Our optics customers keep asking for a hand-operated stage that aims a mirror, crystal or small sample on the bench: two crossed tilts plus rotation, with all three axes crossing at one point. Their mounts hold the sample 50 mm above the table top, so that's where the axes have to cross, within 0.1 mm. Loads go up to 3 kg, roughly centred. I'd like at least ±12° of tilt one way and ±8° the other, full rotation by hand, then at least 20° of fine rotation. One knob turn should tilt no more than 2°. People want to read tilt to 0.2° and rotation to 5 arc minutes, lock every axis, and have it stay put when they let go of a knob. They will also wind the knobs hard against the end of travel.

The mounts have 60 mm square feet, with four M6 screws on a 50 mm square, one M6 in the centre, or four M4 on a 50 mm circle. The screws stick out 7 mm. Underneath is a metric breadboard, M6 on a 25 mm grid, bolted from above. Benches are crowded, so keep it under 95 mm tall when level and inside a 170 mm circle, knobs included, at any setting. Keep it under 1.7 kg. It lives in a dry lab near laser beams, so the big faces should be dull and dark.

We'd sell about 500 a year as a premium product: precision first, cost second. We're a small precision machine shop. There's no money for moulds, and one fitter puts each stage together, so fits should be settable at the bench.

**Design reasoning**

## What the sample point demands

The rotation centre of both tilts lies in empty air, 50 mm above the table. Anything that pivots at table level fails: at 12° it carries the sample 50 × sin 12° = 10 mm sideways.

Load cases:
- **Holding a tilt.** 30 N with its centre of gravity at table level, 50 mm below the pivot, gives 30 × 50 × sin 15° = 388 N mm. Another 25 mm off centre adds 750 N mm. I design for 1.15 N m.
- **Knob against the stop.** Fingers give about 0.35 N m. The screw drive multiplies this, so the stop sees far more than the payload.
- **Wobble.** The rotation bearing sits about 114 mm below the sample point, so play there is magnified.

## Tilting about a point in the air

| Choice | Option | Result |
|---|---|---|
| Tilt | Plate on adjusting screws | Sample drifts 10 mm; out |
| | Gimbal rings | The rings must sit 50 mm above the table, round the sample and in the beam; out |
| | **Two curved slides, crosswise** | Nothing above the table; chosen |
| Guide | Dovetail | 0.02 mm of play across ways 39.5 mm apart moves the sample 0.045 mm on the lower stage alone; out |
| | **Crossed rollers in curved vees** | Take preload and still roll freely; chosen |
| Tilt drive | Micrometer and spring | ±8° at 88 mm radius needs 24.5 mm of stroke, and a head that long reaches outside the 170 mm circle; out |
| | **Worm and sector** | Holds by itself; chosen |
| Rotation | Worm wheel all round | At 2° a turn, 180 turns per revolution; out |
| | **Free turn, clamp, then micrometer** | Fast and fine; chosen |

Rotation goes at the bottom. Each tilt stage is 26 mm tall, so the table tops lie 50 and 76 mm below the pivot and the two stages need different radii. With a 23.7 mm rotation base, a 0.3 mm gap and an 8 mm dial, the stack is 84 mm tall.

## Rails, rollers and preload

Each stage has four hardened rails, 8.5 mm square in section. Two sit on the cradle and two under the table. Eight 3 mm rollers per side, axes alternating by 90°, carry load down, up and sideways. The roller circles have radii of 65.75 mm (upper) and 89.25 mm (lower). Two set screws push one outer rail inward until the play is gone, which the fitter does at the bench.

The 50 mm screw square falls right above the outer rails. The upper table has about 6 mm of thread there, so the rails are hollowed to 8.5 mm below the top to let the screws' tips through.

## Worm, knob and stop

Normal module 0.6 with one start gives:

| | Upper | Lower |
|---|---|---|
| Worm pitch diameter | 8.8 mm | 11.6 mm |
| Sector teeth on a full circle | 212 | 294 |
| Tilt per turn | 1.70° | 1.22° |
| Lead angle | 3.9° | 3.0° |

At these lead angles the worm holds as long as friction exceeds about 0.065, and greased steel on brass is normally above that. At 1.15 N m the upper teeth carry 1150 / 63.6 = 18 N, and the knob needs only about 0.03 N m.

Against a stop, with friction down at 0.1, the upper worm pushes 350 / (4.4 × tan 10° + 0.1 × 3) ≈ 325 N. The smallest thrust face, the 5 to 7 mm annulus of the far bush, sees 325 / 18.8 = 17 MPa, which suits bronze. The stop itself is a slotted steel strip on the table, which meets two lugs on a block keyed into the cradle. A thumbscrew pinches the same strip to lock the tilt. Its washer sits between the lugs and cannot turn, so tightening doesn't drag the table.

Both worm bearings shift 0.3 mm each way on their screws to set the mesh. A threaded thrust bush sets 0.02 mm of end play.

## Rotation without wobble

A plain spigot is cheap, but 0.01 mm of play across 32 mm becomes 0.036 mm at the sample. Two 25 × 37 × 7 ball bearings need 14 mm of height and a preload set by hand. One preloaded crossed roller bearing, 25 × 41 × 8, does the job in 8 mm.

Below it a clamp ring rides on the retaining ring. Its screw joins it to the platform, and a 13 mm micrometer pushes its arm at 26 mm radius, giving about 29° of fine travel. A spring opposite keeps contact with 9 to 19 N (0.81 N/mm, compressed 11 to 24 mm).

The spring alone would let the platform give way at as little as 0.23 N m, while 10 N sideways on a tilt knob, 62 mm out, makes 0.62 N m. So a second clamp screw and pad, threaded into the base opposite the grease plug, lock the clamp ring. With 0.2 N m from the fingers and friction at 0.15 they push 200 / (2.3 × tan 12° + 0.15 × 1.5) ≈ 280 N, which holds 280 × 0.15 × 18.5 ≈ 780 N mm. The push can shift the aim: the ring's 0.025 mm of side play, at 26 mm, is worth about 3′, and the force acts 10 mm below the bearing.

## Who makes what, and what it asks of the shape

| Pieces | Material | Process and its demands |
|---|---|---|
| Base, platform | 6061-T6, black anodised | Turned, then milled; bearing faces in one chucking |
| Cradles, tables | 6061-T6, black anodised | Milled from bar; arcs cut from one zero |
| Rails | 100Cr6 | Milled and tapped soft, hardened, ground; relief at the vee's root |
| Cages | Brass C260 | Laser cut, staked round the rollers |
| Sectors | Brass C360 | Milled, hobbed straight across |
| Worms | Stainless 303 | Turned and threaded |
| Worm and thrust bushes | Phosphor bronze | Turned; bore and thrust face together |
| Bearing, tail and lock blocks | 6061-T6, black anodised | Milled |
| Spring housing, spacers | 6061-T6, black anodised | Turned |
| Knobs | 6063-T6, black anodised | Sawn from fluted bar, turned |
| Clamp ring, pads | Brass C360 | Ring milled and bored; pads cut from rod |
| Retaining ring, plunger, clamp screws, thumbscrews | Stainless 303 | Turned |
| Lock strips | Stainless spring steel 301 | Laser cut |
| Bearing cover, lock washers | Stainless 304 | Laser cut |
| End screws | Stainless 304 | Cold headed; 16 per product make 8,000 a year |
| Return spring | Spring steel | Coiled |

Bought: main bearing, micrometer head, rollers, contact ball, dowels, and standard screws and nuts.

## Putting it together

1. Bearing and cover go into the base, then the platform. Clamp ring and retaining ring follow from below.
2. Fit clamp screw, the lock's pad and screw, micrometer, plunger, spring and housing.
3. Screw the lower cradle, with its inner rails, to the platform on two dowels. Lower the table on, with its sector and outer rails.
4. Swing in the caged rollers, set the preload and fit the end screws.
5. Screw in the worm, fit both bearings, set mesh and end play, then fit knob and lock.
6. Build the upper stage crosswise on the lower table in the same way.

## Against the brief

| Target | Verdict |
|---|---|
| Axes cross at 50 mm, within 0.1 mm | 50 mm by layout; the 0.1 mm is to be tested on a reference ball. Rail seats (0.04 mm) and dowel holes (0.02 mm) can use up much of it, so the chain through both stages must be added up first, and tightened if it runs over |
| 3 kg | Drive torque is ample; stiffness to be tested |
| Tilt ±12° and ±8° | Met: ±15° and ±10° |
| Full rotation, 20° fine | Met: 360° and about 29° |
| At most 2° a turn | Met: 1.70° and 1.22° |
| Read 0.2° and 5′ | Met: verniers of 0.1° and 2′ |
| Stays put, locks | Tilts: self-locking by lead angle, each with a lock; holding to be tested. Rotation: the clamp ties the platform to the fine drive, and the lock ties that to the base with about 0.78 N m by the sum above; its hold, and how far tightening it shifts the aim, are to be tested |
| Knob wound against the stop | To be tested, at about 310 N on the upper strip, once the bending of the sector's teeth at 325 N has been worked out |
| Mount feet and screws | Met: 65 mm table, all three patterns, up to 8 mm of screw |
| Breadboard, from above | Met, but only with the tilt stages off; they come off as one, by four screws |
| 95 mm tall | Met: 84 mm |
| 170 mm circle | Met: 152 mm, with the micrometer fully out |
| 1.7 kg | Met: about 1.48 kg |
| Dark faces | Dark: met, the large faces are black anodised. Dull: not shown until a matt blast or etch is specified. Small steel and brass parts stay bright |
| 500 a year, no moulds | No moulds, but the knob's fluted bar and the end screws need dies; the buyer must say if there's money for them. Capacity for 500 isn't shown: the hours per stage are still to be added up |
| Fits settable at the bench | Met: rail preload, worm mesh and end play; the main bearing comes preloaded |
| Cost | Not costed; needs prices for parts, dies and shop hours |

Trade-offs and open points:
- **Bolting down.** The user fixes the base through one hole in the platform, turned over each screw in turn, before the tilt stages go on. The lower cradle's four screws lie under the outer rails when level, but each comes clear for a straight key with both tilts run to their ends, away from it. So the tilt stages lift off as one, and preload, mesh and end play stay as set.
- **Tilt backlash.** No spring pushes the table back, so the last move should always come from the same side.
- **Return spring.** At its weakest it gives 9 N × 26 mm = 0.23 N m to turn the preloaded bearing; this needs testing, and a stronger spring if the bearing takes more.
- **No seals.** Narrow gaps shelter the grease, which is enough for a dry lab.

design.py (build123d, millimetres) builds the pieces and their assembly, and ends with product, the parts list, where each made piece names the folder of its shop programs. Its other words: bodies: what moves as one, the first standing still; joins: how the copies of a body hold; joints: a tree, each at 0 in the pose drawn; after: joints that move first; holds_by: the pair that keeps a setting, or hand, or load; stops: copies that meet at the end of a range; couples: gears, screws, belts and cables; followers: pushed along until they touch; springs: their two ends; order: each copy with the way it comes from, and how far; show: about six seconds of the product at work; comes_out: pulls right out; carries: the load of its use; yearly: how many are made in a year; spec: the ratings, loads, sizes and flows of such a product; tolerances: datums, sizes and fits that matter, by piece. Part 1 of 2:

FILE: design.py
"""Manual three-axis stage: two worm-driven goniometers, crosswise on a rotation stage."""
from math import asin, cos, degrees, pi, radians, sin, sqrt, tan

from build123d import *


PITCH = {3: 0.5, 4: 0.7, 5: 0.5, 6: 1, 8: 0.75, 9: 0.75, 22: 1}  # ISO metric threads; M5, M8, M9 and M22 are fine
CLEAR = {3: 3.4, 4: 4.5, 6: 6.6}
COUNTERBORE = {3: 6, 4: 8, 6: 11}
PLAY, PRESS = 0.03, 0.03  # running and press fits, on the diameter
SHAFT_PLAY = 0.05  # pressing closes a worm bush by up to 0.02
EDGE, LEAD_IN = 0.5, 0.3
TICK_DEPTH, TICK_VEE = 0.15, 60  # lines 0.17 wide
TICK_HALF = TICK_DEPTH * tan(radians(TICK_VEE / 2))
KNURL_DEPTH = 0.3
SET_L = 4  # length of all set screws
GRID = 25  # the M6 holes of table and base are spaced as on the metric breadboard
DOWEL_D, DOWEL_L, DOWEL_R, DOWEL_FIT = 3, 6, 22, 0.02  # two locate each cradle: tight in the stage below, free in the cradle

# Rotation stage
BASE_D, BASE_H = 84, 23.7
DIAL_D, DIAL_Z, DIAL_H = 83, 24, 8
HUB_D, BEARING_D, BEARING_H, BEARING_PITCH = 25, 41, 8, 32  # crossed roller ring RB2508, preloaded as sold
DRUM_D, LEDGE_D, NIP = 28, 36, 0.15  # shoulders of its two rings; the outer one stands proud for the cover to clamp it
HUB_L, HUB_END, HUB_THREAD, HUB_RELIEF = 7.5, 19, 22, (20.6, 1.5)
COVER_D, COVER_T, COVER_SCREW, COVER_TAP, RECESS_D, RECESS_H = 56, 2, 17, 6.5, 58, 4
SETTINGS, SETTING_D, SETTING_R, SETTING_L = 12, 3, 37, 4  # pin holes that index the dial while it is divided
NUT_D, NUT_FLANGE, NUT_PIN_D, NUT_PIN_R, NUT_PIN_L = 36, 4.5, 3, 14.5, 3
RING_D, RING_H, DRUM_PLAY, ARM_W, HEAD_D, BOSS_W, BOSS_L = 37, 8, 0.05, 6, 9, 8, 26
CAVITY_D, CAVITY_H, POCKET_L, POCKET_R = 38, 13.8, 32, 3.5
CLAMP_SLOT, CLAMP_SLOT_X, CLAMP_SLOT_DEPTH, CLAMP_SHANK_D = (30, 7), 2.5, 16, 6
PAD_D, PAD_L, CLAMP_L, CLAMP_THREAD, CLAMP_THREAD_L, CLAMP_RUN_OUT, CLAMP_TAP = 4.4, 5, 25, 5, 10, 1, 9
TURN_LOCK_X = -30.5  # mouth of the base's thread for a second clamp screw, which locks the clamp ring
BALL_D, BALL_X = 4, 3
DRIVE_Y, DRIVE_Z = -26, 9.5  # line of the micrometer and its return spring
MIKE_X, MIKE_BORE = 22, 16
STEM_D, STEM_L = 9.5, 9.5  # micrometer head: 9.5 h6 stem
MIKE_PITCH, MIKE_IN, MIKE_OUT = 0.5, 8, 5
OVERRUN = 0.5  # the head's own stroke ends this far before the arm meets its pocket
HOUSING_X, HOUSING_D, HOUSING_L, HOUSING_SEAT = -25.5, 10, 18.5, 12
HOUSING_THREAD, HOUSING_NOSE, HOUSING_BORE_L, HOUSING_END = 9, 6, 21, 1.5
HOUSING_RELIEF, HOUSING_TAP = (8, 1.5), 7
PLUNGER_D, PLUNGER_L, PLUNGER_END, SPRING_BORE = 6, 27, 2, 4.3
PLUNGER_PLAY = 0.1  # it slides, greased, with its nose in the base and its tail in the housing
SPRING_D, SPRING_WIRE, SPRING_COILS, SPRING_FREE = 4.1, 0.6, 38, 52  # 9 to 19 N over the stroke
PORT_Z = 11.5  # the hole in the rim serves as a grease port
PORT_L, RISER_X, RISER_D, RISER_L = 20.5, 21.3, 2.5, 14.2  # it comes up beside the bearing, to the groove round its outer ring
# M6 cap screws hold the base from above; with the tilt stages off, a hole in the platform is turned over each in turn
FOOT_HOLES = [(x * GRID, y * GRID / 2) for x in (-1, 1) for y in (-1, 1)]
FOOT_SINK = 8
RING_Z = DRIVE_Z - RING_H / 2
BEARING_Z = BASE_H + NIP - BEARING_H
HUB_Z = BASE_H + NIP - DIAL_Z  # the platform's shoulder
NUT_H = BEARING_Z - RING_Z + NUT_FLANGE
SWING = (-MIKE_IN - OVERRUN, MIKE_OUT + OVERRUN)  # of the arm's head
POCKET_X, POCKET_W = sum(SWING) / 2, SWING[1] - SWING[0] + HEAD_D
BALL_SEAT = HEAD_D / 2 - BALL_X + BALL_D / 2 - 0.5  # reamed depth
STEM_SEAT, STEM_SCREW_X = STEM_L + 0.5, MIKE_X - STEM_L / 2
SPRING_X = HOUSING_X - HOUSING_L + HOUSING_END
SPRING_L = -HEAD_D / 2 - PLUNGER_END - SPRING_X
DIAL_TICKS = [(a, 3 if a % 5 else 4.7) for a in range(360)]  # angle, length
BASE_TICKS = [(-99 + i * 29 / 30, 2.8 if i % 5 else 4.2) for i in range(31)]  # 2 minute vernier

# Tilt stages: x runs along the worm, y along the pivot axis
# Each has its scale at -y and its lock at +y
SIDE, STAGE_H, CORNER, SEAM_GAP = 65, 26, 2, 0.4
HALF = SIDE / 2
PIVOT_H = 50  # the three axes meet this far above the top table
RAIL, RAIL_R, RAIL_GAP, RACE_Y = 8.5, 1, 1.5, 19.75
RAIL_SCREW_X, RAIL_SCREW_Y, RAIL_SINK = 15.5, 5, 5
ROLLER_D, ROLLER_L, ROLLERS, ROLLER_PITCH = 3, 2.8, 8, 6
ROOT_W, ROOT_DEPTH = 1, 1.6  # grinding relief of the vee
CAGE_T, CAGE_W, CAGE_WINDOW = 1.2, 7, (3.2, 4.4)
CAGE_LIP, STAKE_W, STAKE_R = 0.55, 0.5, 2.65  # lips staked in from both faces keep each roller in its window and at its slant
END_HEAD_D, END_HEAD_H, END_L, END_SLOT, END_TAP = 8, 2.5, 3.5, 1, 5
PRELOAD_X, PRELOAD_GAP = 21, 0.5
# The rails are hollowed under the tables' corner holes: the upper for 8 mm of screw, the lower for the stacking screws
HOLLOW_D, HOLLOW_R = 6.4, 1
M3_TAP = 6.5  # blind threads in the cradle
TABLE_CIRCLE = 50  # four M4
STACK_FLOOR = 4  # under the heads of the stacking screws
MODULE, FLANK, BACKLASH = 0.6, 20, 0.05  # normal module; the backlash is taken up when the mesh is set
SECTOR_L, SECTOR_W, SECTOR_T, TEETH_W = 64, 19.5, 2, 6
SECTOR_SCREW_X, SECTOR_SCREW_Y = 16.3, 6.8  # where the radial holes come out on top
WORM_H, SHAFT_D, SHAFT_END, FLAT, FLAT_L = 8, 6, 57, 2, 6
WORM_L, NECK_D, COLLAR_D, COLLAR_L = 14, 7.2, 11.5, 2
TAIL_X, JOURNAL_D, JOURNAL_L = -29.5, 5, 6  # the worm's far shoulder and journal
BORE_D, WINDOW = 13.5, (-22.5, 25, 14, 3.5)  # window: from, to, width, radius
BUSH_D, BUSH_L, FLANGE_D, FLANGE_T = 8, 5, 12, 2
THRUST_D, THRUST_L, THRUST_BORE_L, THRUST_SLOT = 8, 14.5, 7, 1.5
END_PLAY = 0.02  # the thrust bush is screwed home, backed off by this and locked, so the worm stays free when cold
TAIL_W, TAIL_H, TAIL_T, TAIL_SINK = 28, 13, 6, (6.5, 3.2)
SHIFT_HOLE = 3.6  # the blocks at both ends shift 0.3 each way on their screws to set the mesh
BLOCK_T, BLOCK_W, BLOCK_H, EAR_W, EAR_T, BLOCK_SCREW_Y = 10, 13, 15, 24.5, 7, 9.5
EAR_TOP, EAR_LIP, EAR_R = 2.8, 2, 3.5
KNOB_X, KNOB_L, KNOB_NECK_D, KNOB_NECK_L, KNOB_BORE_L = 45, 25.5, 12, 8, 13
KNOB_D, KNOB_RIBS, RIB_DEPTH = 13.8, 44, 0.4
LOCK_X, SPACER_D, SPACER_L, STRIP_W, STRIP_T, STRIP_SLOT, STRIP_SAG = 27, 7.5, 5.5, 8.5, 1.5, 4.3, 0.3
LOCK_T = SPACER_L  # the strip lies on the block
LOCK_W, LOCK_TOP, LOCK_FOOT_W, LOCK_FOOT, LOCK_RELIEF = 11, 5, 15, 10.5, 0.5
LOCK_SCREW_X, LOCK_SCREW_DROP, LOCK_SINK, LOCK_STEP = 3.5, 6.65, 3.3, 4.5
KEY_DEPTH, KEY_H, KEY_PLAY = 1, 4.5, 0.06  # the block's foot sits in a slot of the cradle, which takes the stop's force
LUG_SPAN, LUG_GAP, LUG_W, LUG_H = 10.8, 6, 3.8, 2.2  # two lugs stand in the strip's slot and stop the tilt
WASHER_D, WASHER_BORE, WASHER_T, WASHER_FLATS = 8, 4.2, 1, 5.85  # held by the lugs, so locking can't drag the strip
THUMB_D, THUMB_H, THUMB_NECK_D, THUMB_NECK_L, THUMB_L, THUMB_RIBS = 11.7, 5.5, 6, 2, 7.4, 45
THUMB_THREAD, THUMB_RELIEF = 4, (3.1, 2)

VEE = ROLLER_D / sqrt(2) - RAIL_GAP / 2  # depth and half width of the groove
OUTER_Y, INNER_Y = RACE_Y + RAIL_GAP / 2, RACE_Y - RAIL_GAP / 2  # grooved faces of the rails
COLLAR_X = HALF - FLANGE_T
PIVOT_Z = DIAL_Z + DIAL_H + 2 * STAGE_H + PIVOT_H
VERNIER_TICKS = [(0.9 * i, 1.8 if i % 5 else 3) for i in range(-10, 11) if i]
INDEX_W, INDEX_L = 1.1, 3.4  # the vernier's zero is a wedge


def four(x, y):
    return [(-x, -y), (x, -y), (x, y), (-x, y)]


def under(radius, x):
    """Height of an arc about the pivot, at x."""
    return -sqrt(radius**2 - x**2)


def on_arc(radius, angle):
    """x and z of a point that hangs under the pivot, swung toward +x."""
    return radius * sin(radians(angle)), -radius * cos(radians(angle))


class Stage:
    """Heights and radii of one tilt stage, from the pivot that both share."""

    def __init__(self, name, depth, seam, worm_d, tilt, corner_thread, hollow, heading, flat_side):
        self.name, self.seam, self.worm_d, self.tilt = name, seam, worm_d, tilt
        self.corner_thread, self.hollow, self.flat_side = corner_thread, hollow, flat_side
        self.place = Location((0, 0, PIVOT_Z), (0, 0, heading))
        self.top, self.floor = -depth, -depth - STAGE_H
        self.worm_z = self.floor + WORM_H
        self.wheel = -self.worm_z - worm_d / 2  # pitch radius of the sector
        self.teeth = round(2 * self.wheel / MODULE)  # on the whole circle
        self.helix = asin(MODULE / worm_d)
        self.lead = pi * MODULE / cos(self.helix)
        self.race = seam - 1 - RAIL / 2
        self.back = self.race - RAIL / 2 - 1  # seat of the sector
        self.ridge = self.wheel + 2 * MODULE
        self.slot = seam - 4
        self.slot_angle = tilt + degrees((LUG_SPAN - STRIP_SLOT) / 2 / self.slot)
        self.screw_angle = degrees(asin(SECTOR_SCREW_X / sqrt(depth**2 + SECTOR_SCREW_X**2)))
        self.rollers = [degrees((i - (ROLLERS - 1) / 2) * ROLLER_PITCH / self.race) for i in range(ROLLERS)]
        self.cage_angle = self.rollers[-1] + 1
        self.ticks = [(a, 2 if a % 5 else 3.3 if a else 4.2) for a in range(-tilt - 7, tilt + 8)]
        # Steps across the table's underside and the cradle's top: radius, from y, to y
        self.channels = [(self.race - RAIL / 2, -OUTER_Y - RAIL - PRELOAD_GAP, OUTER_Y + RAIL),
                         (self.back + 0.5, -OUTER_Y, OUTER_Y),
                         (self.back, -SECTOR_W / 2 - 0.25, SECTOR_W / 2 + 0.25)]
        self.ledges = [(self.race + RAIL / 2, INNER_Y - RAIL, HALF), (seam + SEAM_GAP, INNER_Y, HALF)]


LOWER = Stage("Lower", PIVOT_H + STAGE_H, seam=94.5, worm_d=11.6, tilt=10, corner_thread=4, hollow=7, heading=-90, flat_side=180)
UPPER = Stage("Upper", PIVOT_H, seam=71, worm_d=8.8, tilt=15, corner_thread=6, hollow=8.5, heading=0, flat_side=0)
STAGES = (LOWER, UPPER)

UP = (Align.CENTER, Align.CENTER, Align.MIN)
DOWN = (Align.CENTER, Align.CENTER, Align.MAX)
RIGHT, LEFT, FRONT, BACK, BELOW = (0, 90, 0), (0, -90, 0), (90, 0, 0), (-90, 0, 0), (180, 0, 0)


def holes(points, facing, *steps):
    """Stepped holes in a face that looks the given way; each step is (diameter, depth)."""
    with Locations([Location(p, facing) for p in points]):
        for d, depth in steps:
            Cylinder(d / 2, depth, align=DOWN, mode=Mode.SUBTRACT)


def tapped(d, depth):
    return (d, depth), (d - PITCH[d], depth + 2 * PITCH[d])


def reamed(d, depth):
    return (d, depth), (round(d - 0.2, 1), depth + 0.5)


def band(r0, r1, y0, y1):
    """A ring about the pivot axis."""
    with BuildPart() as ring:
        with BuildSketch(Plane.XZ.offset(-y1)):
            Circle(r1)
            Circle(r0, mode=Mode.SUBTRACT)
        extrude(amount=y1 - y0)
    return ring.part


def engrave(places_and_lengths):
    """Vee lines, each along the z of its place; x is square to the face."""
    for length in sorted({length for _, length in places_and_lengths}):
        with BuildPart(mode=Mode.PRIVATE) as line:
            with BuildSketch():
                Polygon((TICK_DEPTH, 0), (0, TICK_HALF), (-TICK_DEPTH, 0), (0, -TICK_HALF))
            extrude(amount=length)
        with Locations([place for place, long in places_and_lengths if long == length]):
            add(line.part, mode=Mode.SUBTRACT)


def knurl(d, z, length, ribs):
    side = KNURL_DEPTH * sqrt(2)
    with Locations((0, 0, z)), PolarLocations(d / 2, ribs):
        Box(side, side, length, rotation=(0, 0, 45), align=UP, mode=Mode.SUBTRACT)


def turned(outline):
    """A solid of revolution about z from its (diameter, z) corners."""
    with BuildPart() as body:
        with BuildSketch(Plane.XZ):
            Polygon([(d / 2, z) for d, z in outline], align=None)
        revolve(axis=Axis.Z)
    return body.part


def land(d, z0, z1, first=0, last=0):
    """Corners of one turned diameter from z0 up to z1, with a chamfer at either end."""
    corners = [(d - 2 * first, z0), (d, z0 + first), (d, z1 - last), (d - 2 * last, z1)]
    return list(dict.fromkeys(corners))


def solid(outline):
    return turned([(0, outline[0][1]), *outline, (0, outline[-1][1])])


def mirrored(half):
    return half + [(-x, y, r) for x, y, r in reversed(half)]


def rounded(corners):
    """A face from its (x, y, radius) corners."""
    with BuildSketch() as face:
        Polygon([(x, y) for x, y, _ in corners], align=None)
        for x, y, r in corners:
            if r:
                fillet(face.vertices().sort_by_distance((x, y, 0))[0], r)
    return face.sketch


# Outlines of the turned and milled pieces
BASE_OUTLINE = land(BASE_D, 0, BASE_H, EDGE, LEAD_IN)
HUB_OUTLINE = (land(HUB_THREAD, -HUB_END, -HUB_L - HUB_RELIEF[1], 0.7)
               + land(HUB_RELIEF[0], -HUB_L - HUB_RELIEF[1], -HUB_L) + land(HUB_D, -HUB_L, HUB_Z, LEAD_IN)
               + land(DRUM_D, HUB_Z, 0))
DIAL_OUTLINE = land(DIAL_D, 0, DIAL_H, 0, EDGE)
NUT_OUTLINE = land(NUT_D, 0, NUT_FLANGE, LEAD_IN, LEAD_IN) + land(DRUM_D - DRUM_PLAY, NUT_FLANGE, NUT_H, 0, LEAD_IN)
PLUNGER_OUTLINE = land(PLUNGER_D - PLUNGER_PLAY, -PLUNGER_L, 0, LEAD_IN, LEAD_IN)
HOUSING_OUTLINE = (land(HOUSING_THREAD, -HOUSING_NOSE, -HOUSING_RELIEF[1], EDGE)
                   + land(HOUSING_RELIEF[0], -HOUSING_RELIEF[1], 0) + land(HOUSING_D, 0, HOUSING_L, 0, 2 * EDGE))
CLAMP_OUTLINE = (land(CLAMP_THREAD, -CLAMP_L, CLAMP_THREAD_L - CLAMP_L, EDGE) + land(CLAMP_SHANK_D, CLAMP_THREAD_L - CLAMP_L, 0)
                 + land(THUMB_D, 0, THUMB_H, EDGE, EDGE))
THUMB_OUTLINE = (land(THUMB_THREAD, -THUMB_L, -THUMB_RELIEF[1], EDGE) + land(THUMB_RELIEF[0], -THUMB_RELIEF[1], 0)
                 + land(THUMB_NECK_D, 0, THUMB_NECK_L) + land(THUMB_D, THUMB_NECK_L, THUMB_NECK_L + THUMB_H, EDGE, EDGE))
KNOB_OUTLINE = land(KNOB_NECK_D, 0, KNOB_NECK_L, LEAD_IN) + land(KNOB_D + 2 * EDGE, KNOB_NECK_L, KNOB_L, 2 * EDGE, 2 * EDGE)
KNOB_SECTION = [on_arc(KNOB_D / 2 - depth, (i + step) * 360 / KNOB_RIBS)  # fluted bar
                for i in range(KNOB_RIBS) for step, depth in ((-0.15, 0), (0.15, 0), (0.5, RIB_DEPTH))]
BUSH_OUTLINE = land(FLANGE_D, -FLANGE_T, 0, LEAD_IN) + land(BUSH_D + PRESS, 0, BUSH_L, 0, LEAD_IN)
THRUST_OUTLINE = land(THRUST_D, 0, THRUST_L, EDGE, EDGE)
BLOCK_OUTLINE = mirrored([(EAR_W / 2, -BLOCK_H / 2, 0.5), (EAR_W / 2, EAR_TOP, 0.5), (8.4, EAR_TOP, 1.6), (7.6, 4.3, 2.5),
                          (BLOCK_W / 2, 5.4, 1.6), (BLOCK_W / 2, BLOCK_H / 2, 1)])
LOCK_OUTLINE = mirrored([(LOCK_FOOT_W / 2, -LOCK_FOOT, 1), (LOCK_FOOT_W / 2, -LOCK_STEP + 0.5, 1),
                         (LOCK_W / 2, -2, 3.2), (LOCK_W / 2, LOCK_TOP, 2)])


def worm_outline(s):
    tip = s.worm_d + 2 * MODULE
    run_out = (WORM_L + tip - NECK_D) / 2
    return (land(JOURNAL_D - PLAY, TAIL_X - JOURNAL_L, TAIL_X, LEAD_IN) + land(NECK_D, TAIL_X, -run_out)
            + land(tip, -WORM_L / 2, WORM_L / 2) + land(NECK_D, run_out, COLLAR_X - COLLAR_L)
            + land(COLLAR_D, COLLAR_X - COLLAR_L, COLLAR_X) + land(SHAFT_D - SHAFT_PLAY, COLLAR_X, SHAFT_END, 0, EDGE))


def tooth_gap(radius, backlash=0):
    """Section of a gap as (radius, half width), from the root to beyond the tip."""
    side = [(radius + h, pi * MODULE / 4 + backlash / 2 + h * tan(radians(FLANK))) for h in (-1.25 * MODULE, 1.2 * MODULE)]
    return [(r, -w) for r, w in side] + side[::-1]


def make_base():
    with BuildPart() as base:
        add(solid(BASE_OUTLINE))
        holes([(0, 0, BASE_H)], (0, 0, 0), (BEARING_D, BASE_H - BEARING_Z), (LEDGE_D, BASE_H))
        with BuildSketch():  # room for the clamp ring, its arm and its boss
            Circle(CAVITY_D / 2)
            with PolarLocations(0, 2), Locations((POCKET_X, -POCKET_L / 2)):
                RectangleRounded(POCKET_W, POCKET_L, POCKET_R)
        extrude(amount=CAVITY_H, mode=Mode.SUBTRACT)
        with BuildSketch(Plane.XZ.offset(-BASE_D / 2)), Locations((CLAMP_SLOT_X, DRIVE_Z)):
            SlotOverall(*CLAMP_SLOT)
        extrude(amount=CLAMP_SLOT_DEPTH, mode=Mode.SUBTRACT)
        mike, housing = [(MIKE_X, DRIVE_Y, DRIVE_Z)], [(HOUSING_X, DRIVE_Y, DRIVE_Z)]
        holes(mike, LEFT, (MIKE_BORE, BASE_D / 2))
        holes(mike, RIGHT, *reamed(STEM_D, STEM_SEAT), (PLUNGER_D, MIKE_X - HOUSING_X))
        holes(housing, RIGHT, (HOUSING_SEAT, BASE_D / 2))
        holes(housing, LEFT, *tapped(HOUSING_THREAD, HOUSING_TAP))
        holes([(STEM_SCREW_X, DRIVE_Y, 0)], BELOW, (4, DRIVE_Z))
        holes([(BASE_D / 2, 0, PORT_Z)], RIGHT, (4, SET_L + 2), (4 - PITCH[4], PORT_L))
        holes([(RISER_X, 0, BASE_H)], (0, 0, 0), (RISER_D, RISER_L))
        turn_lock = [(TURN_LOCK_X, 0, DRIVE_Z)]
        holes(turn_lock, RIGHT, (CLEAR[6], BASE_D / 2))  # the screw's shank passes
        holes(turn_lock, LEFT, (CLAMP_THREAD, CLAMP_TAP), (CLAMP_THREAD - PITCH[CLAMP_THREAD], -TURN_LOCK_X))
        holes([(x, y, BASE_H) for x, y in FOOT_HOLES], (0, 0, 0), (COUNTERBORE[6], FOOT_SINK), (CLEAR[6], BASE_H))
        holes([(x, y, BASE_H) for x, y in four(COVER_SCREW, COVER_SCREW)], (0, 0, 0), *tapped(3, COVER_TAP))
        engrave([(Rot(Z=a) * Pos(BASE_D / 2, 0, BASE_H - length), length) for a, length in BASE_TICKS])
    return base.part


def make_platform():
    with BuildPart() as platform:
        add(solid(HUB_OUTLINE + DIAL_OUTLINE))
        with BuildSketch():  # room for the bearing cover
            Circle(RECESS_D / 2)
            Circle(DRUM_D / 2, mode=Mode.SUBTRACT)
        extrude(amount=RECESS_H, mode=Mode.SUBTRACT)
        holes([(x, y, 0) for x, y in four(GRID, GRID)], BELOW, (4, DIAL_H))
        holes([(x, 0, 0) for x in (-DOWEL_R, DOWEL_R)], BELOW, (DOWEL_D - DOWEL_FIT, DIAL_H))
        holes([(*FOOT_HOLES[0], 0)], BELOW, (COUNTERBORE[6], DIAL_H))
        holes([p.position for p in PolarLocations(SETTING_R, SETTINGS)], BELOW, *reamed(SETTING_D, SETTING_L))
        engrave([(Rot(Z=a) * Pos(DIAL_D / 2, 0), length) for a, length in DIAL_TICKS])
    return platform.part


def make_sleeve(outside, bore, length):
    with BuildPart() as sleeve:
        Cylinder(outside / 2, length, align=UP)
        if bore:
            Hole(bore / 2)
    return sleeve.part


def make_bearing_cover():
    with BuildPart() as cover:
        with BuildSketch():
            Circle(COVER_D / 2)
            Circle(LEDGE_D / 2, mode=Mode.SUBTRACT)
            with Locations(FOOT_HOLES):  # the heads of the mounting screws pass
                Circle(COUNTERBORE[6] / 2, mode=Mode.SUBTRACT)
            with Locations(four(COVER_SCREW, COVER_SCREW)):
                Circle(CLEAR[3] / 2, mode=Mode.SUBTRACT)
        extrude(amount=COVER_T)
    return cover.part


def make_clamp_pad():
    return make_sleeve(PAD_D, 0, PAD_L)


def make_return_spring():
    return make_sleeve(SPRING_D, SPRING_D - 2 * SPRING_WIRE, SPRING_L)


def make_spacer():
    return make_sleeve(SPACER_D, CLEAR[3], SPACER_L)


def make_retaining_ring():
    with BuildPart() as ring:  # tightened on the bearing's inner ring; the clamp ring rides on its drum and flange
        add(solid(NUT_OUTLINE))
        Hole(HUB_THREAD / 2)
        holes([(x, 0, 0) for x in (-NUT_PIN_R, NUT_PIN_R)], BELOW, (NUT_PIN_D, NUT_PIN_L))  # for a pin spanner
    return ring.part


def make_clamp_ring():
    with BuildPart() as ring:
        with BuildSketch() as plan:
            Circle(RING_D / 2)
            Rectangle(BOSS_W, BOSS_L, align=(Align.CENTER, Align.MIN))
            Rectangle(ARM_W, -DRIVE_Y, align=(Align.CENTER, Align.MAX))
            with Locations((0, DRIVE_Y)):
                Circle(HEAD_D / 2)
            fillet([v for v in plan.vertices() if DRIVE_Y + 1 < v.Y < BOSS_L - 1 and abs(v.X) < HEAD_D], 2.2)
            Circle(DRUM_D / 2, mode=Mode.SUBTRACT)
        extrude(amount=RING_H / 2, both=True)
        holes([(0, BOSS_L, 0)], BACK, (CLAMP_THREAD, CLAMP_TAP), (CLAMP_THREAD - PITCH[CLAMP_THREAD], BOSS_L))
        holes([(HEAD_D / 2, DRIVE_Y, 0)], RIGHT, *reamed(BALL_D - PRESS, BALL_SEAT))
    return ring.part


def make_clamp_screw():
    with BuildPart() as screw:
        add(solid(CLAMP_OUTLINE))
        knurl(THUMB_D, 0, THUMB_H, THUMB_RIBS)
    return screw.part


def make_spring_housing():
    with BuildPart() as housing:
        add(solid(HOUSING_OUTLINE))
        holes([(0, 0, -HOUSING_NOSE)], BELOW, *reamed(PLUNGER_D, HOUSING_BORE_L), (SPRING_BORE, HOUSING_NOSE + HOUSING_L - HOUSING_END))
    return housing.part


def make_plunger():
    with BuildPart() as plunger:  # a cup that guides the spring
        add(solid(PLUNGER_OUTLINE))
        holes([(0, 0, -PLUNGER_L)], BELOW, (SPRING_BORE, PLUNGER_L - PLUNGER_END))
    return plunger.part


def make_table(s):
    with BuildPart() as table:
        with BuildSketch(Plane.XY.offset(s.top)):
            RectangleRounded(SIDE, SIDE, CORNER)
        extrude(amount=-STAGE_H)
        chamfer(table.edges().group_by(Axis.Z)[-1], EDGE)
        for radius, y0, y1 in [(s.seam, -HALF, HALF), *s.channels]:
            add(band(radius, 2 * s.seam, y0, y1), mode=Mode.SUBTRACT)
        with Locations((0, 0, s.top)):
            Hole(6 / 2)
            with Locations(four(GRID, GRID)):
                Hole(s.corner_thread / 2)
            with PolarLocations(TABLE_CIRCLE / 2, 4, 45):
                Hole(4 / 2)
            with Locations(four(RAIL_SCREW_X, OUTER_Y + RAIL_SCREW_Y)):
                CounterBoreHole(CLEAR[4] / 2, COUNTERBORE[4] / 2, RAIL_SINK)
            if s is LOWER:
                with PolarLocations(DOWEL_R, 2):
                    Hole((DOWEL_D - DOWEL_FIT) / 2)
        with Locations(sector_screws(s, s.back)):
            Hole(3 / 2)
        # Both skirts are tapped alike; the lock strip takes the pair at +y
        holes([(x, -HALF, under(s.race, x)) for x in (-LOCK_X, LOCK_X)], FRONT, (3, SIDE))
        holes([(x, -HALF, under(s.race, x)) for x in (-PRELOAD_X, PRELOAD_X)], FRONT, (4, RAIL))
        engrave([(Rot(Y=a) * Pos(0, -HALF, -s.seam) * Rot(Z=90), length) for a, length in s.ticks])
    return table.part


def make_cradle(s):
    with BuildPart() as cradle:
        with BuildSketch(Plane.XY.offset(s.floor)):
            RectangleRounded(SIDE, SIDE, CORNER)
        extrude(amount=STAGE_H)
        Cylinder(s.ridge, SIDE, rotation=FRONT, mode=Mode.SUBTRACT)
        for radius, y0, y1 in s.ledges:
            add([band(s.back, radius, y0, y1), band(s.back, radius, -y1, -y0)], mode=Mode.SUBTRACT)
        x0, x1, width, radius = WINDOW
        with BuildSketch(Plane.XY.offset(s.worm_z)), Locations(((x0 + x1) / 2, 0)):
            RectangleRounded(x1 - x0, width, radius)
        extrude(amount=STAGE_H, mode=Mode.SUBTRACT)
        holes([(HALF, 0, s.worm_z)], RIGHT, (BORE_D, SIDE))
        for x, facing in ((-HALF, LEFT), (HALF, RIGHT)):
            holes([(x, y, s.worm_z) for y in (-BLOCK_SCREW_Y, BLOCK_SCREW_Y)], facing, *tapped(3, M3_TAP))
        with Locations((0, HALF, s.floor)):
            Box(LOCK_FOOT_W + KEY_PLAY, 2 * KEY_DEPTH, STAGE_H, align=UP, mode=Mode.SUBTRACT)
        holes([(x, HALF - KEY_DEPTH, -s.slot - LOCK_SCREW_DROP) for x in (-LOCK_SCREW_X, LOCK_SCREW_X)], BACK, *tapped(3, M3_TAP))
        holes([(0, y, s.floor) for y in (-DOWEL_R, DOWEL_R)], BELOW, (DOWEL_D + DOWEL_FIT, STAGE_H))
        holes([(x, y, s.floor) for x, y in four(RAIL_SCREW_X, INNER_Y - RAIL_SCREW_Y)], BELOW,
              (COUNTERBORE[4], RAIL_SINK), (CLEAR[4], STAGE_H))
        holes([(x, y, s.top) for x, y in four(GRID, GRID)], (0, 0, 0),
              (COUNTERBORE[4], STAGE_H - STACK_FLOOR), (CLEAR[4], STAGE_H))
        engrave([(Rot(Y=a) * Pos(0, -HALF, -s.seam - SEAM_GAP - length) * Rot(Z=90), length + SEAM_GAP)
                 for a, length in VERNIER_TICKS])
        with BuildSketch(Plane.XZ.offset(HALF)), Locations((0, -s.seam)):
            Polygon((0, 0), *[(x, -SEAM_GAP - INDEX_L) for x in (-INDEX_W / 2, INDEX_W / 2)], align=None)
        extrude(amount=-TICK_DEPTH, mode=Mode.SUBTRACT)
    return cradle.part


def make_rail(s):
    with BuildPart() as hollow:
        Cylinder(HOLLOW_D / 2, s.hollow, align=DOWN)
        fillet(hollow.edges().sort_by(Axis.Z)[0], HOLLOW_R)
    with BuildPart() as rail:
        with BuildSketch(), Locations((s.race, 0)):
            RectangleRounded(RAIL, RAIL, RAIL_R, align=(Align.CENTER, Align.MIN))
            RegularPolygon(VEE, 4, mode=Mode.SUBTRACT)
            Rectangle(ROOT_W, 2 * ROOT_DEPTH, mode=Mode.SUBTRACT)
        revolve(axis=Axis.Y, revolution_arc=180)
        Box(SIDE, SIDE, 2 * s.seam, mode=Mode.INTERSECT)
        holes([(x, RAIL_SCREW_Y, s.top) for x in (-RAIL_SCREW_X, RAIL_SCREW_X)], (0, 0, 0), (4, STAGE_H))
        for x, facing in ((-HALF, LEFT), (HALF, RIGHT)):
            holes([(x, RAIL / 2, under(s.race, x))], facing, *tapped(3, END_TAP))
        with Locations([(x, GRID - OUTER_Y, s.top) for x in (-GRID, GRID)]):
            add(hollow.part, mode=Mode.SUBTRACT)
    return rail.part


def make_cage(s, staked=True):
    width, height = CAGE_WINDOW
    with BuildPart() as window:
        Box(width, CAGE_T, height)
        if staked:  # each lip is the metal of the punch's notch beside it
            for z, size, mode in ((height / 2, CAGE_LIP, Mode.SUBTRACT), (STAKE_R, CAGE_LIP / sqrt(2), Mode.ADD)):
                with BuildSketch(Plane.YZ), Locations(four(CAGE_T / 2, z)):
                    RegularPolygon(size, 4)
                extrude(amount=STAKE_W / 2, both=True, mode=mode)
    with BuildPart() as cage:
        with BuildSketch(Plane.XZ):
            with BuildLine(mode=Mode.PRIVATE):
                middle = CenterArc((0, 0), s.race, -90 - s.cage_angle, 2 * s.cage_angle)
            SlotArc(middle, CAGE_W)
        extrude(amount=CAGE_T / 2, both=True)
        with Locations([Rot(Y=a) * Pos(Z=-s.race) for a in s.rollers]):
            add(window.part, mode=Mode.SUBTRACT)
    return cage.part


def sector_screws(s, radius):
    return [Rot(Y=a) * Location((0, y, -radius), BELOW) for a, y in four(s.screw_angle, SECTOR_SCREW_Y)]


def make_sector(s):
    # The teeth are hobbed straight across, with no throat, and bedded in on their worm
    with BuildPart() as gap:  # slanted by the worm's lead angle; the hob's involute is drawn straight
        with BuildSketch(Plane.XZ):
            Polygon([(w, -r) for r, w in tooth_gap(s.wheel)], align=None)
        extrude(amount=TEETH_W, dir=(tan(s.helix), -1, 0), both=True)
    with BuildPart() as sector:
        add(band(s.back, s.back + SECTOR_T, -SECTOR_W / 2, SECTOR_W / 2))
        add(band(s.back, s.wheel + MODULE, -TEETH_W / 2, TEETH_W / 2))
        Box(SECTOR_L, SIDE, s.seam, align=DOWN, mode=Mode.INTERSECT)
        each_side = int(asin(HALF / s.back) * s.wheel / s.lead)
        with Locations([Rot(Y=i * 360 / s.teeth) for i in range(-each_side, each_side + 1)]):
            add(gap.part, mode=Mode.SUBTRACT)
        with Locations(sector_screws(s, s.back)):
            Hole(CLEAR[3] / 2)
    return sector.part


def make_worm(s):
    with BuildPart() as groove:  # one turn, right-handed
        with BuildLine():
            path = Helix(s.lead, s.lead, s.worm_d / 2)
        with BuildSketch(Plane.XZ):
            Polygon(tooth_gap(s.worm_d / 2, BACKLASH), align=None)
        sweep(path=path, is_frenet=True)
    with BuildPart() as worm:
        add(solid(worm_outline(s)))
        turns = int(WORM_L / 2 / s.lead) + 2
        for i in range(-turns, turns):
            add(Pos(Z=i * s.lead) * groove.part, mode=Mode.SUBTRACT)
        with Locations(Rot(Z=s.flat_side) * Pos(FLAT + SHAFT_D / 2, 0, KNOB_X + KNOB_NECK_L / 2)):
            Box(SHAFT_D, SHAFT_D, FLAT_L, mode=Mode.SUBTRACT)
    return worm.part


def make_worm_bush():
    with BuildPart() as bush:  # the flange takes the thrust
        add(solid(BUSH_OUTLINE))
        Hole(SHAFT_D / 2)
    return bush.part


def make_bearing_block():
    with BuildPart() as block:
        extrude(rounded(BLOCK_OUTLINE), BLOCK_T)
        with BuildSketch(Plane.XY.offset(EAR_T)):  # recesses for the screw heads
            with Locations([(x, EAR_LIP) for x in (-BLOCK_W, BLOCK_W)]):
                RectangleRounded(BLOCK_W, BLOCK_H, EAR_R)
        extrude(amount=BLOCK_T, mode=Mode.SUBTRACT)
        Hole(BUSH_D / 2)
        with PolarLocations(BLOCK_SCREW_Y, 2):
            Hole(SHIFT_HOLE / 2)
    return block.part


def make_tail_block():
    with BuildPart() as block:
        with BuildSketch():
            SlotOverall(TAIL_W, TAIL_H)
        extrude(amount=TAIL_T)
        Hole(THRUST_D / 2)
        holes([(x, 0, TAIL_T) for x in (-BLOCK_SCREW_Y, BLOCK_SCREW_Y)], (0, 0, 0), TAIL_SINK, (SHIFT_HOLE, TAIL_T))
    return block.part


def make_thrust_bush():
    with BuildPart() as bush:  # its mouth takes the thrust
        add(solid(THRUST_OUTLINE))
        holes([(0, 0, 0)], BELOW, *reamed(JOURNAL_D, THRUST_BORE_L))
        with Locations((0, 0, THRUST_L)):
            Box(THRUST_D, THRUST_SLOT, THRUST_SLOT, align=DOWN, mode=Mode.SUBTRACT)
    return bush.part


def make_knob():
    with BuildPart() as knob:
        with BuildSketch():
            Polygon(KNOB_SECTION, align=None)
        extrude(amount=KNOB_L)
        add(solid(KNOB_OUTLINE), mode=Mode.INTERSECT)
        holes([(0, 0, 0)], BELOW, *reamed(SHAFT_D, KNOB_BORE_L))
        holes([(KNOB_NECK_D / 2, 0, KNOB_NECK_L / 2)], RIGHT, (3, KNOB_NECK_D / 2))  # the set screw engages one diameter in the neck's wall
    return knob.part


def make_lock_strip(s):
    ends = [(x, under(s.race, x)) for x in (-LOCK_X, LOCK_X)]
    with BuildPart() as strip:
        with BuildSketch(Plane.XZ):
            with BuildLine(mode=Mode.PRIVATE):
                middle = ThreePointArc(ends[0], (0, -s.slot - STRIP_SAG), ends[1])
                slot = CenterArc((0, 0), s.slot, -90 - s.slot_angle, 2 * s.slot_angle)
            SlotArc(middle, STRIP_W)
            SlotArc(slot, STRIP_SLOT, mode=Mode.SUBTRACT)  # its ends stop the tilt
            with Locations(ends):
                Circle(CLEAR[3] / 2, mode=Mode.SUBTRACT)
        extrude(amount=STRIP_T)
    return strip.part


def make_lock_block():
    with BuildPart() as block:
        extrude(Pos(Z=-KEY_DEPTH) * rounded(LOCK_OUTLINE), KEY_DEPTH + LOCK_T)
        with BuildSketch(Plane.XY.offset(LOCK_RELIEF)):  # all but the key stands clear of the tables
            Rectangle(2 * LOCK_FOOT_W, 2 * LOCK_FOOT_W)
            with Locations((0, -LOCK_STEP - KEY_H / 2)):
                Rectangle(2 * LOCK_FOOT_W, KEY_H, mode=Mode.SUBTRACT)
        extrude(amount=-LOCK_T, mode=Mode.SUBTRACT)
        with BuildSketch(Plane.XY.offset(LOCK_T)):
            SlotOverall(LUG_SPAN, LUG_W)
            Rectangle(LUG_GAP, LUG_GAP, mode=Mode.SUBTRACT)
        extrude(amount=LUG_H)
        Hole(THUMB_THREAD / 2)
        with Locations([(x, -LOCK_SCREW_DROP, LOCK_T) for x in (-LOCK_SCREW_X, LOCK_SCREW_X)]):
            CounterBoreHole(CLEAR[3] / 2, COUNTERBORE[3] / 2, LOCK_SINK)
    return block.part


def make_lock_washer():
    with BuildPart() as washer:
        Cylinder(WASHER_D / 2, WASHER_T, align=UP)
        Box(WASHER_FLATS, WASHER_D + 1, WASHER_D, mode=Mode.INTERSECT)
        Hole(WASHER_BORE / 2)
    return washer.part


def make_thumbscrew():
    with BuildPart() as screw:
        add(solid(THUMB_OUTLINE))
        knurl(THUMB_D, THUMB_NECK_L, THUMB_H, THUMB_RIBS)
    return screw.part


def make_end_screw():
    with BuildPart() as screw:
        add(solid(land(3, -END_L, 0, LEAD_IN) + land(END_HEAD_D, 0, END_HEAD_H, 0, LEAD_IN)))
        with Locations((0, 0, END_HEAD_H)):
            Box(END_HEAD_D, END_SLOT, END_SLOT, align=DOWN, mode=Mode.SUBTRACT)
    return screw.part


# Bought parts
def make_screw(d, length, head, key, socket):
    """A socket screw; head is its turned outline above the bearing face."""
    outline = land(d, -length, 0, 0.12 * d) + head
    with BuildPart() as screw:
        add(solid(outline))
        with BuildSketch(Plane.XY.offset(outline[-1][1])):
            RegularPolygon(key / 2, 6, major_radius=False)
        extrude(amount=-socket, mode=Mode.SUBTRACT)
    return screw.part


def make_cap_screw(d, length):
    head, key = {3: (5.5, 2.5), 4: (7, 3)}[d]
    return make_screw(d, length, land(head, 0, d, 0, d / 10), key, 0.55 * d)


def make_button_screw(length):
    return make_screw(3, length, [(5.7, 0), (5.7, 0.3), (4.6, 1.1), (2.6, 1.65)], 2, 1.1)


def make_lock_nut():
    with BuildPart() as nut:
        with BuildSketch():
            RegularPolygon(13 / 2, 6, major_radius=False)
        extrude(amount=4)
        add(solid(land(15.2, 0, 4, 1.2, 1.2)), mode=Mode.INTERSECT)
        Hole(THRUST_D / 2)
    return nut.part


def make_bearing_ring(seat, race):
    ridge = [(race, BEARING_H / 4), (race + BEARING_H / 2, BEARING_H / 2), (race, 3 * BEARING_H / 4)]
    edge = seat + (2 * EDGE if seat < race else -2 * EDGE)
    return turned([(race, 0), *ridge, (race, BEARING_H), (edge, BEARING_H), (seat, BEARING_H - EDGE), (seat, EDGE), (edge, 0)])


SPINDLE_D, SLEEVE_D, SLEEVE_L, THIMBLE_D, THIMBLE_Z = 5, 12, 22, 14.3, 11.5
GRIP_D, GRIP_Z, GRIP_L, CAP_D, CAP_L = 15, 25.5, 14, 9.5, 3


def diamond_knurl(d, z, length, around=36, rows=16):
    """A drum of pyramids: on a chequered net, every second point is a peak."""
    def point(i, j):
        radius = d / 2 - KNURL_DEPTH * ((i + j) % 2)
        return radius * cos(pi * i / around), radius * sin(pi * i / around), z + j * length / rows

    facets = [[point(i, j), point(i + u, j), point(i, j + v)] for j in range(rows + 1) for i in range(j % 2, 2 * around, 2)
              for u, v in four(1, 1) if 0 <= j + v <= rows]
    ends = [[point(i, j) for i in range(2 * around)] for j in (0, rows)]
    return Solid(Shell([Face(Wire.make_polygon(corners)) for corners in facets + ends]))


def make_micrometer_sleeve():
    with BuildPart() as sleeve:
        add(solid(land(STEM_D - 0.01, -STEM_L, 0, LEAD_IN) + land(SLEEVE_D, 0, SLEEVE_L)))
        Hole(SPINDLE_D / 2)
        engrave([(Pos(0, -SLEEVE_D / 2, 2) * Rot(Z=90), 15)]
                + [(Location((0, -SLEEVE_D / 2, 3.5 + i / 2), RIGHT if i % 2 else LEFT) * Rot(Z=90), 2) for i in range(27)])
    return sleeve.part


def make_micrometer_thimble():
    end = GRIP_Z + GRIP_L
    with BuildPart() as thimble:
        add(solid([(SLEEVE_D + 1, THIMBLE_Z)] + land(THIMBLE_D, THIMBLE_Z + 3, GRIP_Z)
                  + land(GRIP_D, GRIP_Z, GRIP_Z + 1, LEAD_IN) + land(GRIP_D - 1, GRIP_Z + 1, end - 1)
                  + land(GRIP_D, end - 1, end, 0, EDGE) + land(CAP_D, end, end + CAP_L, 0, LEAD_IN)))
        add(diamond_knurl(GRIP_D, GRIP_Z + 1, GRIP_L - 2))
        holes([(0, 0, THIMBLE_Z)], BELOW, (SLEEVE_D + 0.2, 19))
        with Locations((0, 0, end)):
            Cylinder(SPINDLE_D / 2, end + MIKE_X - BALL_X - BALL_D / 2, align=DOWN)
        holes([(0, -CAP_D / 2, end + CAP_L / 2)], FRONT, (1.5, 2))
        engrave([(Rot(Z=i * 7.2) * Location((SLEEVE_D / 2 + 0.45, 0, THIMBLE_Z - 0.2), (0, 14, 0)), 2.2 if i % 5 else 3.2)
                 for i in range(50)])
    return thimble.part


def at(s, points, facing=(0, 0, 0)):
    """Places on a tilt stage."""
    return [s.place * Location(p, facing) for p in points]


def on_worm(s, x=0):
    return s.place * Location((x, 0, s.worm_z), RIGHT)


def on_tail(s, x):
    return s.place * Location((x, 0, s.worm_z), LEFT)


def knob_place(s):
    return on_worm(s, KNOB_X) * Rot(Z=s.flat_side)


def rail_places(s):
    """The two inner rails, then the two outer ones."""
    return [s.place * Location((0, y, 0), (0, 0, turn))
            for y, turn in ((-INNER_Y, 0), (INNER_Y, 180), (-OUTER_Y, 180), (OUTER_Y, 0))]


def end_screw_places(s):
    return [rail * Location((x, RAIL / 2, under(s.race, x)), facing) * Rot(Z=slot)
            for rail, slot in zip(rail_places(s), (90, 45, 125, 170)) for x, facing in ((-HALF, LEFT), (HALF, RIGHT))]


def rail_screw_places(s):
    return (at(s, [(x, y, s.floor + RAIL_SINK) for x, y in four(RAIL_SCREW_X, INNER_Y - RAIL_SCREW_Y)], BELOW)
            + at(s, [(x, y, s.top - RAIL_SINK) for x, y in four(RAIL_SCREW_X, OUTER_Y + RAIL_SCREW_Y)]))


def roller_places(s):
    return [s.place * Rot(Y=a) * Location((0, y, -s.race), (45 if i % 2 else -45, 0, 0)) * Pos(Z=-ROLLER_L / 2)
            for y in (-RACE_Y, RACE_Y) for i, a in enumerate(s.rollers)]


def side_places(s, x, y, facing):
    return at(s, [(u, y, under(s.race, x)) for u in (-x, x)], facing)

STRIP_Y = HALF + SPACER_L + STRIP_T
PAD_Y = (DRUM_D - DRUM_PLAY) / 2
PAD_PLACES = [Location((0, PAD_Y, DRIVE_Z), BACK), Location((-RING_D / 2, 0, DRIVE_Z), LEFT)]  # on the drum, on the clamp ring

if __name__ == "__main__":
    rails = {s: make_rail(s) for s in STAGES}
    cages = {s: make_cage(s) for s in STAGES}
    bush, block, knob, spacer = make_worm_bush(), make_bearing_block(), make_knob(), make_spacer()
    lock_block, thumbscrew, end_screw = make_lock_block(), make_thumbscrew(), make_end_screw()
    tail_block, thrust_bush, lock_nut, lock_washer = make_tail_block(), make_thrust_bush(), make_lock_nut(), make_lock_washer()
    m3x8, m3x10, m3x12, m4x10 = (make_cap_screw(*size) for size in ((3, 8), (3, 10), (3, 12), (4, 10)))
    button_screw, cover_screw = make_button_screw(6), make_button_screw(8)
    set_screw, knob_screw = make_screw(4, SET_L, [], 2, 1.5), make_screw(3, SET_L, [], 1.5, 1.5)
    roller, dowel = make_sleeve(ROLLER_D, 0, ROLLER_L), solid(land(DOWEL_D, 0, DOWEL_L, LEAD_IN, LEAD_IN))
    clamp_pad, clamp_screw = make_clamp_pad(), make_clamp_screw()
    assembly = Compound(children=[
        Location() * make_base(),  # Base-1
        Location((0, 0, BEARING_Z)) * make_bearing_ring(BEARING_D, BEARING_PITCH + PLAY),  # Bearing outer ring-1
        Location((0, 0, BEARING_Z)) * make_bearing_ring(HUB_D, BEARING_PITCH),  # Bearing inner ring-1
        Location((0, 0, BASE_H + NIP)) * make_bearing_cover(),  # Bearing cover-1
        *[Pos(x, y, BASE_H + NIP + COVER_T) * cover_screw for x, y in four(COVER_SCREW, COVER_SCREW)],  # Cover screw
        Location((0, 0, DIAL_Z)) * make_platform(),  # Platform-1
        Location((0, 0, DRIVE_Z)) * make_clamp_ring(),  # Clamp ring-1
        Location((0, 0, BEARING_Z - NUT_H)) * make_retaining_ring(),  # Retaining ring-1
        *[p * clamp_pad for p in PAD_PLACES],  # Clamp pad
        *[p * Pos(Z=PAD_L + CLAMP_L) * clamp_screw for p in PAD_PLACES],  # Clamp screw
        Location((BALL_X, DRIVE_Y, DRIVE_Z), RIGHT) * Sphere(BALL_D / 2),  # Contact ball-1
        Location((MIKE_X, DRIVE_Y, DRIVE_Z), RIGHT) * make_micrometer_sleeve(),  # Micrometer sleeve-1
        Location((MIKE_X, DRIVE_Y, DRIVE_Z), RIGHT) * make_micrometer_thimble(),  # Micrometer thimble-1
        Location((STEM_SCREW_X, DRIVE_Y, DRIVE_Z - STEM_D / 2 - SET_L), BELOW) * set_screw,  # Stem set screw-1
        Location((BASE_D / 2 - EDGE, 0, PORT_Z), RIGHT) * set_screw,  # Grease plug-1
        Location((-HEAD_D / 2, DRIVE_Y, DRIVE_Z), RIGHT) * make_plunger(),  # Plunger-1
        Location((SPRING_X, DRIVE_Y, DRIVE_Z), RIGHT) * make_return_spring(),  # Return spring-1
        Location((HOUSING_X, DRIVE_Y, DRIVE_Z), LEFT) * make_spring_housing(),  # Spring housing-1
        LOWER.place * make_cradle(LOWER),  # Lower cradle-1
        UPPER.place * make_cradle(UPPER),  # Upper cradle-1
        LOWER.place * make_table(LOWER),  # Lower table-1
        UPPER.place * make_table(UPPER),  # Upper table-1
        LOWER.place * make_sector(LOWER),  # Lower sector-1
        UPPER.place * make_sector(UPPER),  # Upper sector-1
        on_worm(LOWER) * make_worm(LOWER),  # Lower worm-1
        on_worm(UPPER) * make_worm(UPPER),  # Upper worm-1
        LOWER.place * Pos(Y=STRIP_Y) * make_lock_strip(LOWER),  # Lower lock strip-1
        UPPER.place * Pos(Y=STRIP_Y) * make_lock_strip(UPPER),  # Upper lock strip-1
        *[p * rails[LOWER] for p in rail_places(LOWER)],  # Lower rail
        *[p * rails[UPPER] for p in rail_places(UPPER)],  # Upper rail
        *[LOWER.place * Pos(Y=y) * cages[LOWER] for y in (-RACE_Y, RACE_Y)],  # Lower cage
        *[UPPER.place * Pos(Y=y) * cages[UPPER] for y in (-RACE_Y, RACE_Y)],  # Upper cage
        *[p * roller for s in STAGES for p in roller_places(s)],  # Roller
        *[p * end_screw for s in STAGES for p in end_screw_places(s)],  # End screw
        *[p * m4x10 for s in STAGES for p in rail_screw_places(s)],  # Rail screw
        *[p * set_screw for s in STAGES for p in side_places(s, PRELOAD_X, -OUTER_Y - RAIL - SET_L, FRONT)],  # Preload screw
        *[s.place * p * button_screw for s in STAGES for p in sector_screws(s, s.back + SECTOR_T)],  # Sector screw
        *[s.place * Pos(x, y, s.floor + STACK_FLOOR) * m4x10 for s in STAGES for x, y in four(GRID, GRID)],  # Stack screw
        *[s.place * Pos(0, y, s.floor - DOWEL_L / 2) * dowel for s in STAGES for y in (-DOWEL_R, DOWEL_R)],  # Dowel
        *[on_worm(s, HALF) * bush for s in STAGES],  # Worm bush
        *[on_tail(s, -HALF) * Rot(Z=90) * tail_block for s in STAGES],  # Tail block
        *[on_tail(s, TAIL_SINK[1] - TAIL_T - HALF) * Pos(Y=y) * m3x8
          for s in STAGES for y in (-BLOCK_SCREW_Y, BLOCK_SCREW_Y)],  # Tail screw
        *[on_tail(s, TAIL_X - END_PLAY) * thrust_bush for s in STAGES],  # Thrust bush
        *[on_tail(s, -HALF - TAIL_T) * lock_nut for s in STAGES],  # Lock nut
        *[on_worm(s, HALF) * Rot(Z=90) * block for s in STAGES],  # Bearing block
        *[on_worm(s, HALF + EAR_T) * Pos(Y=y) * m3x12 for s in STAGES for y in (-BLOCK_SCREW_Y, BLOCK_SCREW_Y)],  # Block screw
        *[knob_place(s) * knob for s in STAGES],  # Knob
        *[knob_place(s) * Location((FLAT + SET_L, 0, KNOB_NECK_L / 2), RIGHT) * knob_screw for s in STAGES],  # Knob set screw
        *[p * spacer for s in STAGES for p in side_places(s, LOCK_X, HALF, BACK)],  # Spacer
        *[p * m3x10 for s in STAGES for p in side_places(s, LOCK_X, STRIP_Y, BACK)],  # Strip screw
        *[s.place * Location((0, HALF, -s.slot), BACK) * Rot(Z=180) * lock_block for s in STAGES],  # Lock block
        *[s.place * Location((x, HALF + LOCK_T - LOCK_SINK, -s.slot - LOCK_SCREW_DROP), BACK) * m3x8
          for s in STAGES for x in (-LOCK_SCREW_X, LOCK_SCREW_X)],  # Lock block screw
        *[s.place * Location((0, STRIP_Y, -s.slot), BACK) * lock_washer for s in STAGES],  # Lock washer
        *[s.place * Location((0, STRIP_Y + WASHER_T, -s.slot), BACK) * thumbscrew for s in STAGES],  # Thumbscrew
    ])


# The product: what moves, what holds, and how it goes together
BLACK, ALU = "black anodised", "aluminium 6061-T6"
X, Y, Z, NEG_X, NEG_Z = [1, 0, 0], [0, 1, 0], [0, 0, 1], [-1, 0, 0], [0, 0, -1]
PIVOT = [0, 0, PIVOT_Z]
SLACK = 180  # half a turn frees a clamp
SEAT, DOWEL_HOLE = {"size": "JS8", "position": 0.04, "ra": 1.6}, {"size": "H7", "position": 0.02}
FINE = [degrees(asin(x / -DRIVE_Y)) for x in SWING]


def made(name, material, finish, *threads, **more):
    return {name: {"folder": name.lower().replace(" ", "_"), "material": material, "finish": finish, "threads": list(threads), **more}}


def thread(male, d, start, end):
    return {"male": male, "d": d, "pitch": PITCH[d], "from": list(start), "to": list(end)}


def limits(datums, *features):
    return {"general": "ISO 2768-mK", "datums": datums, "features": list(features)}


def put(copies, way=Z, travel=30, **more):
    return {"put": copies, "from": way, "travel": travel, **more}
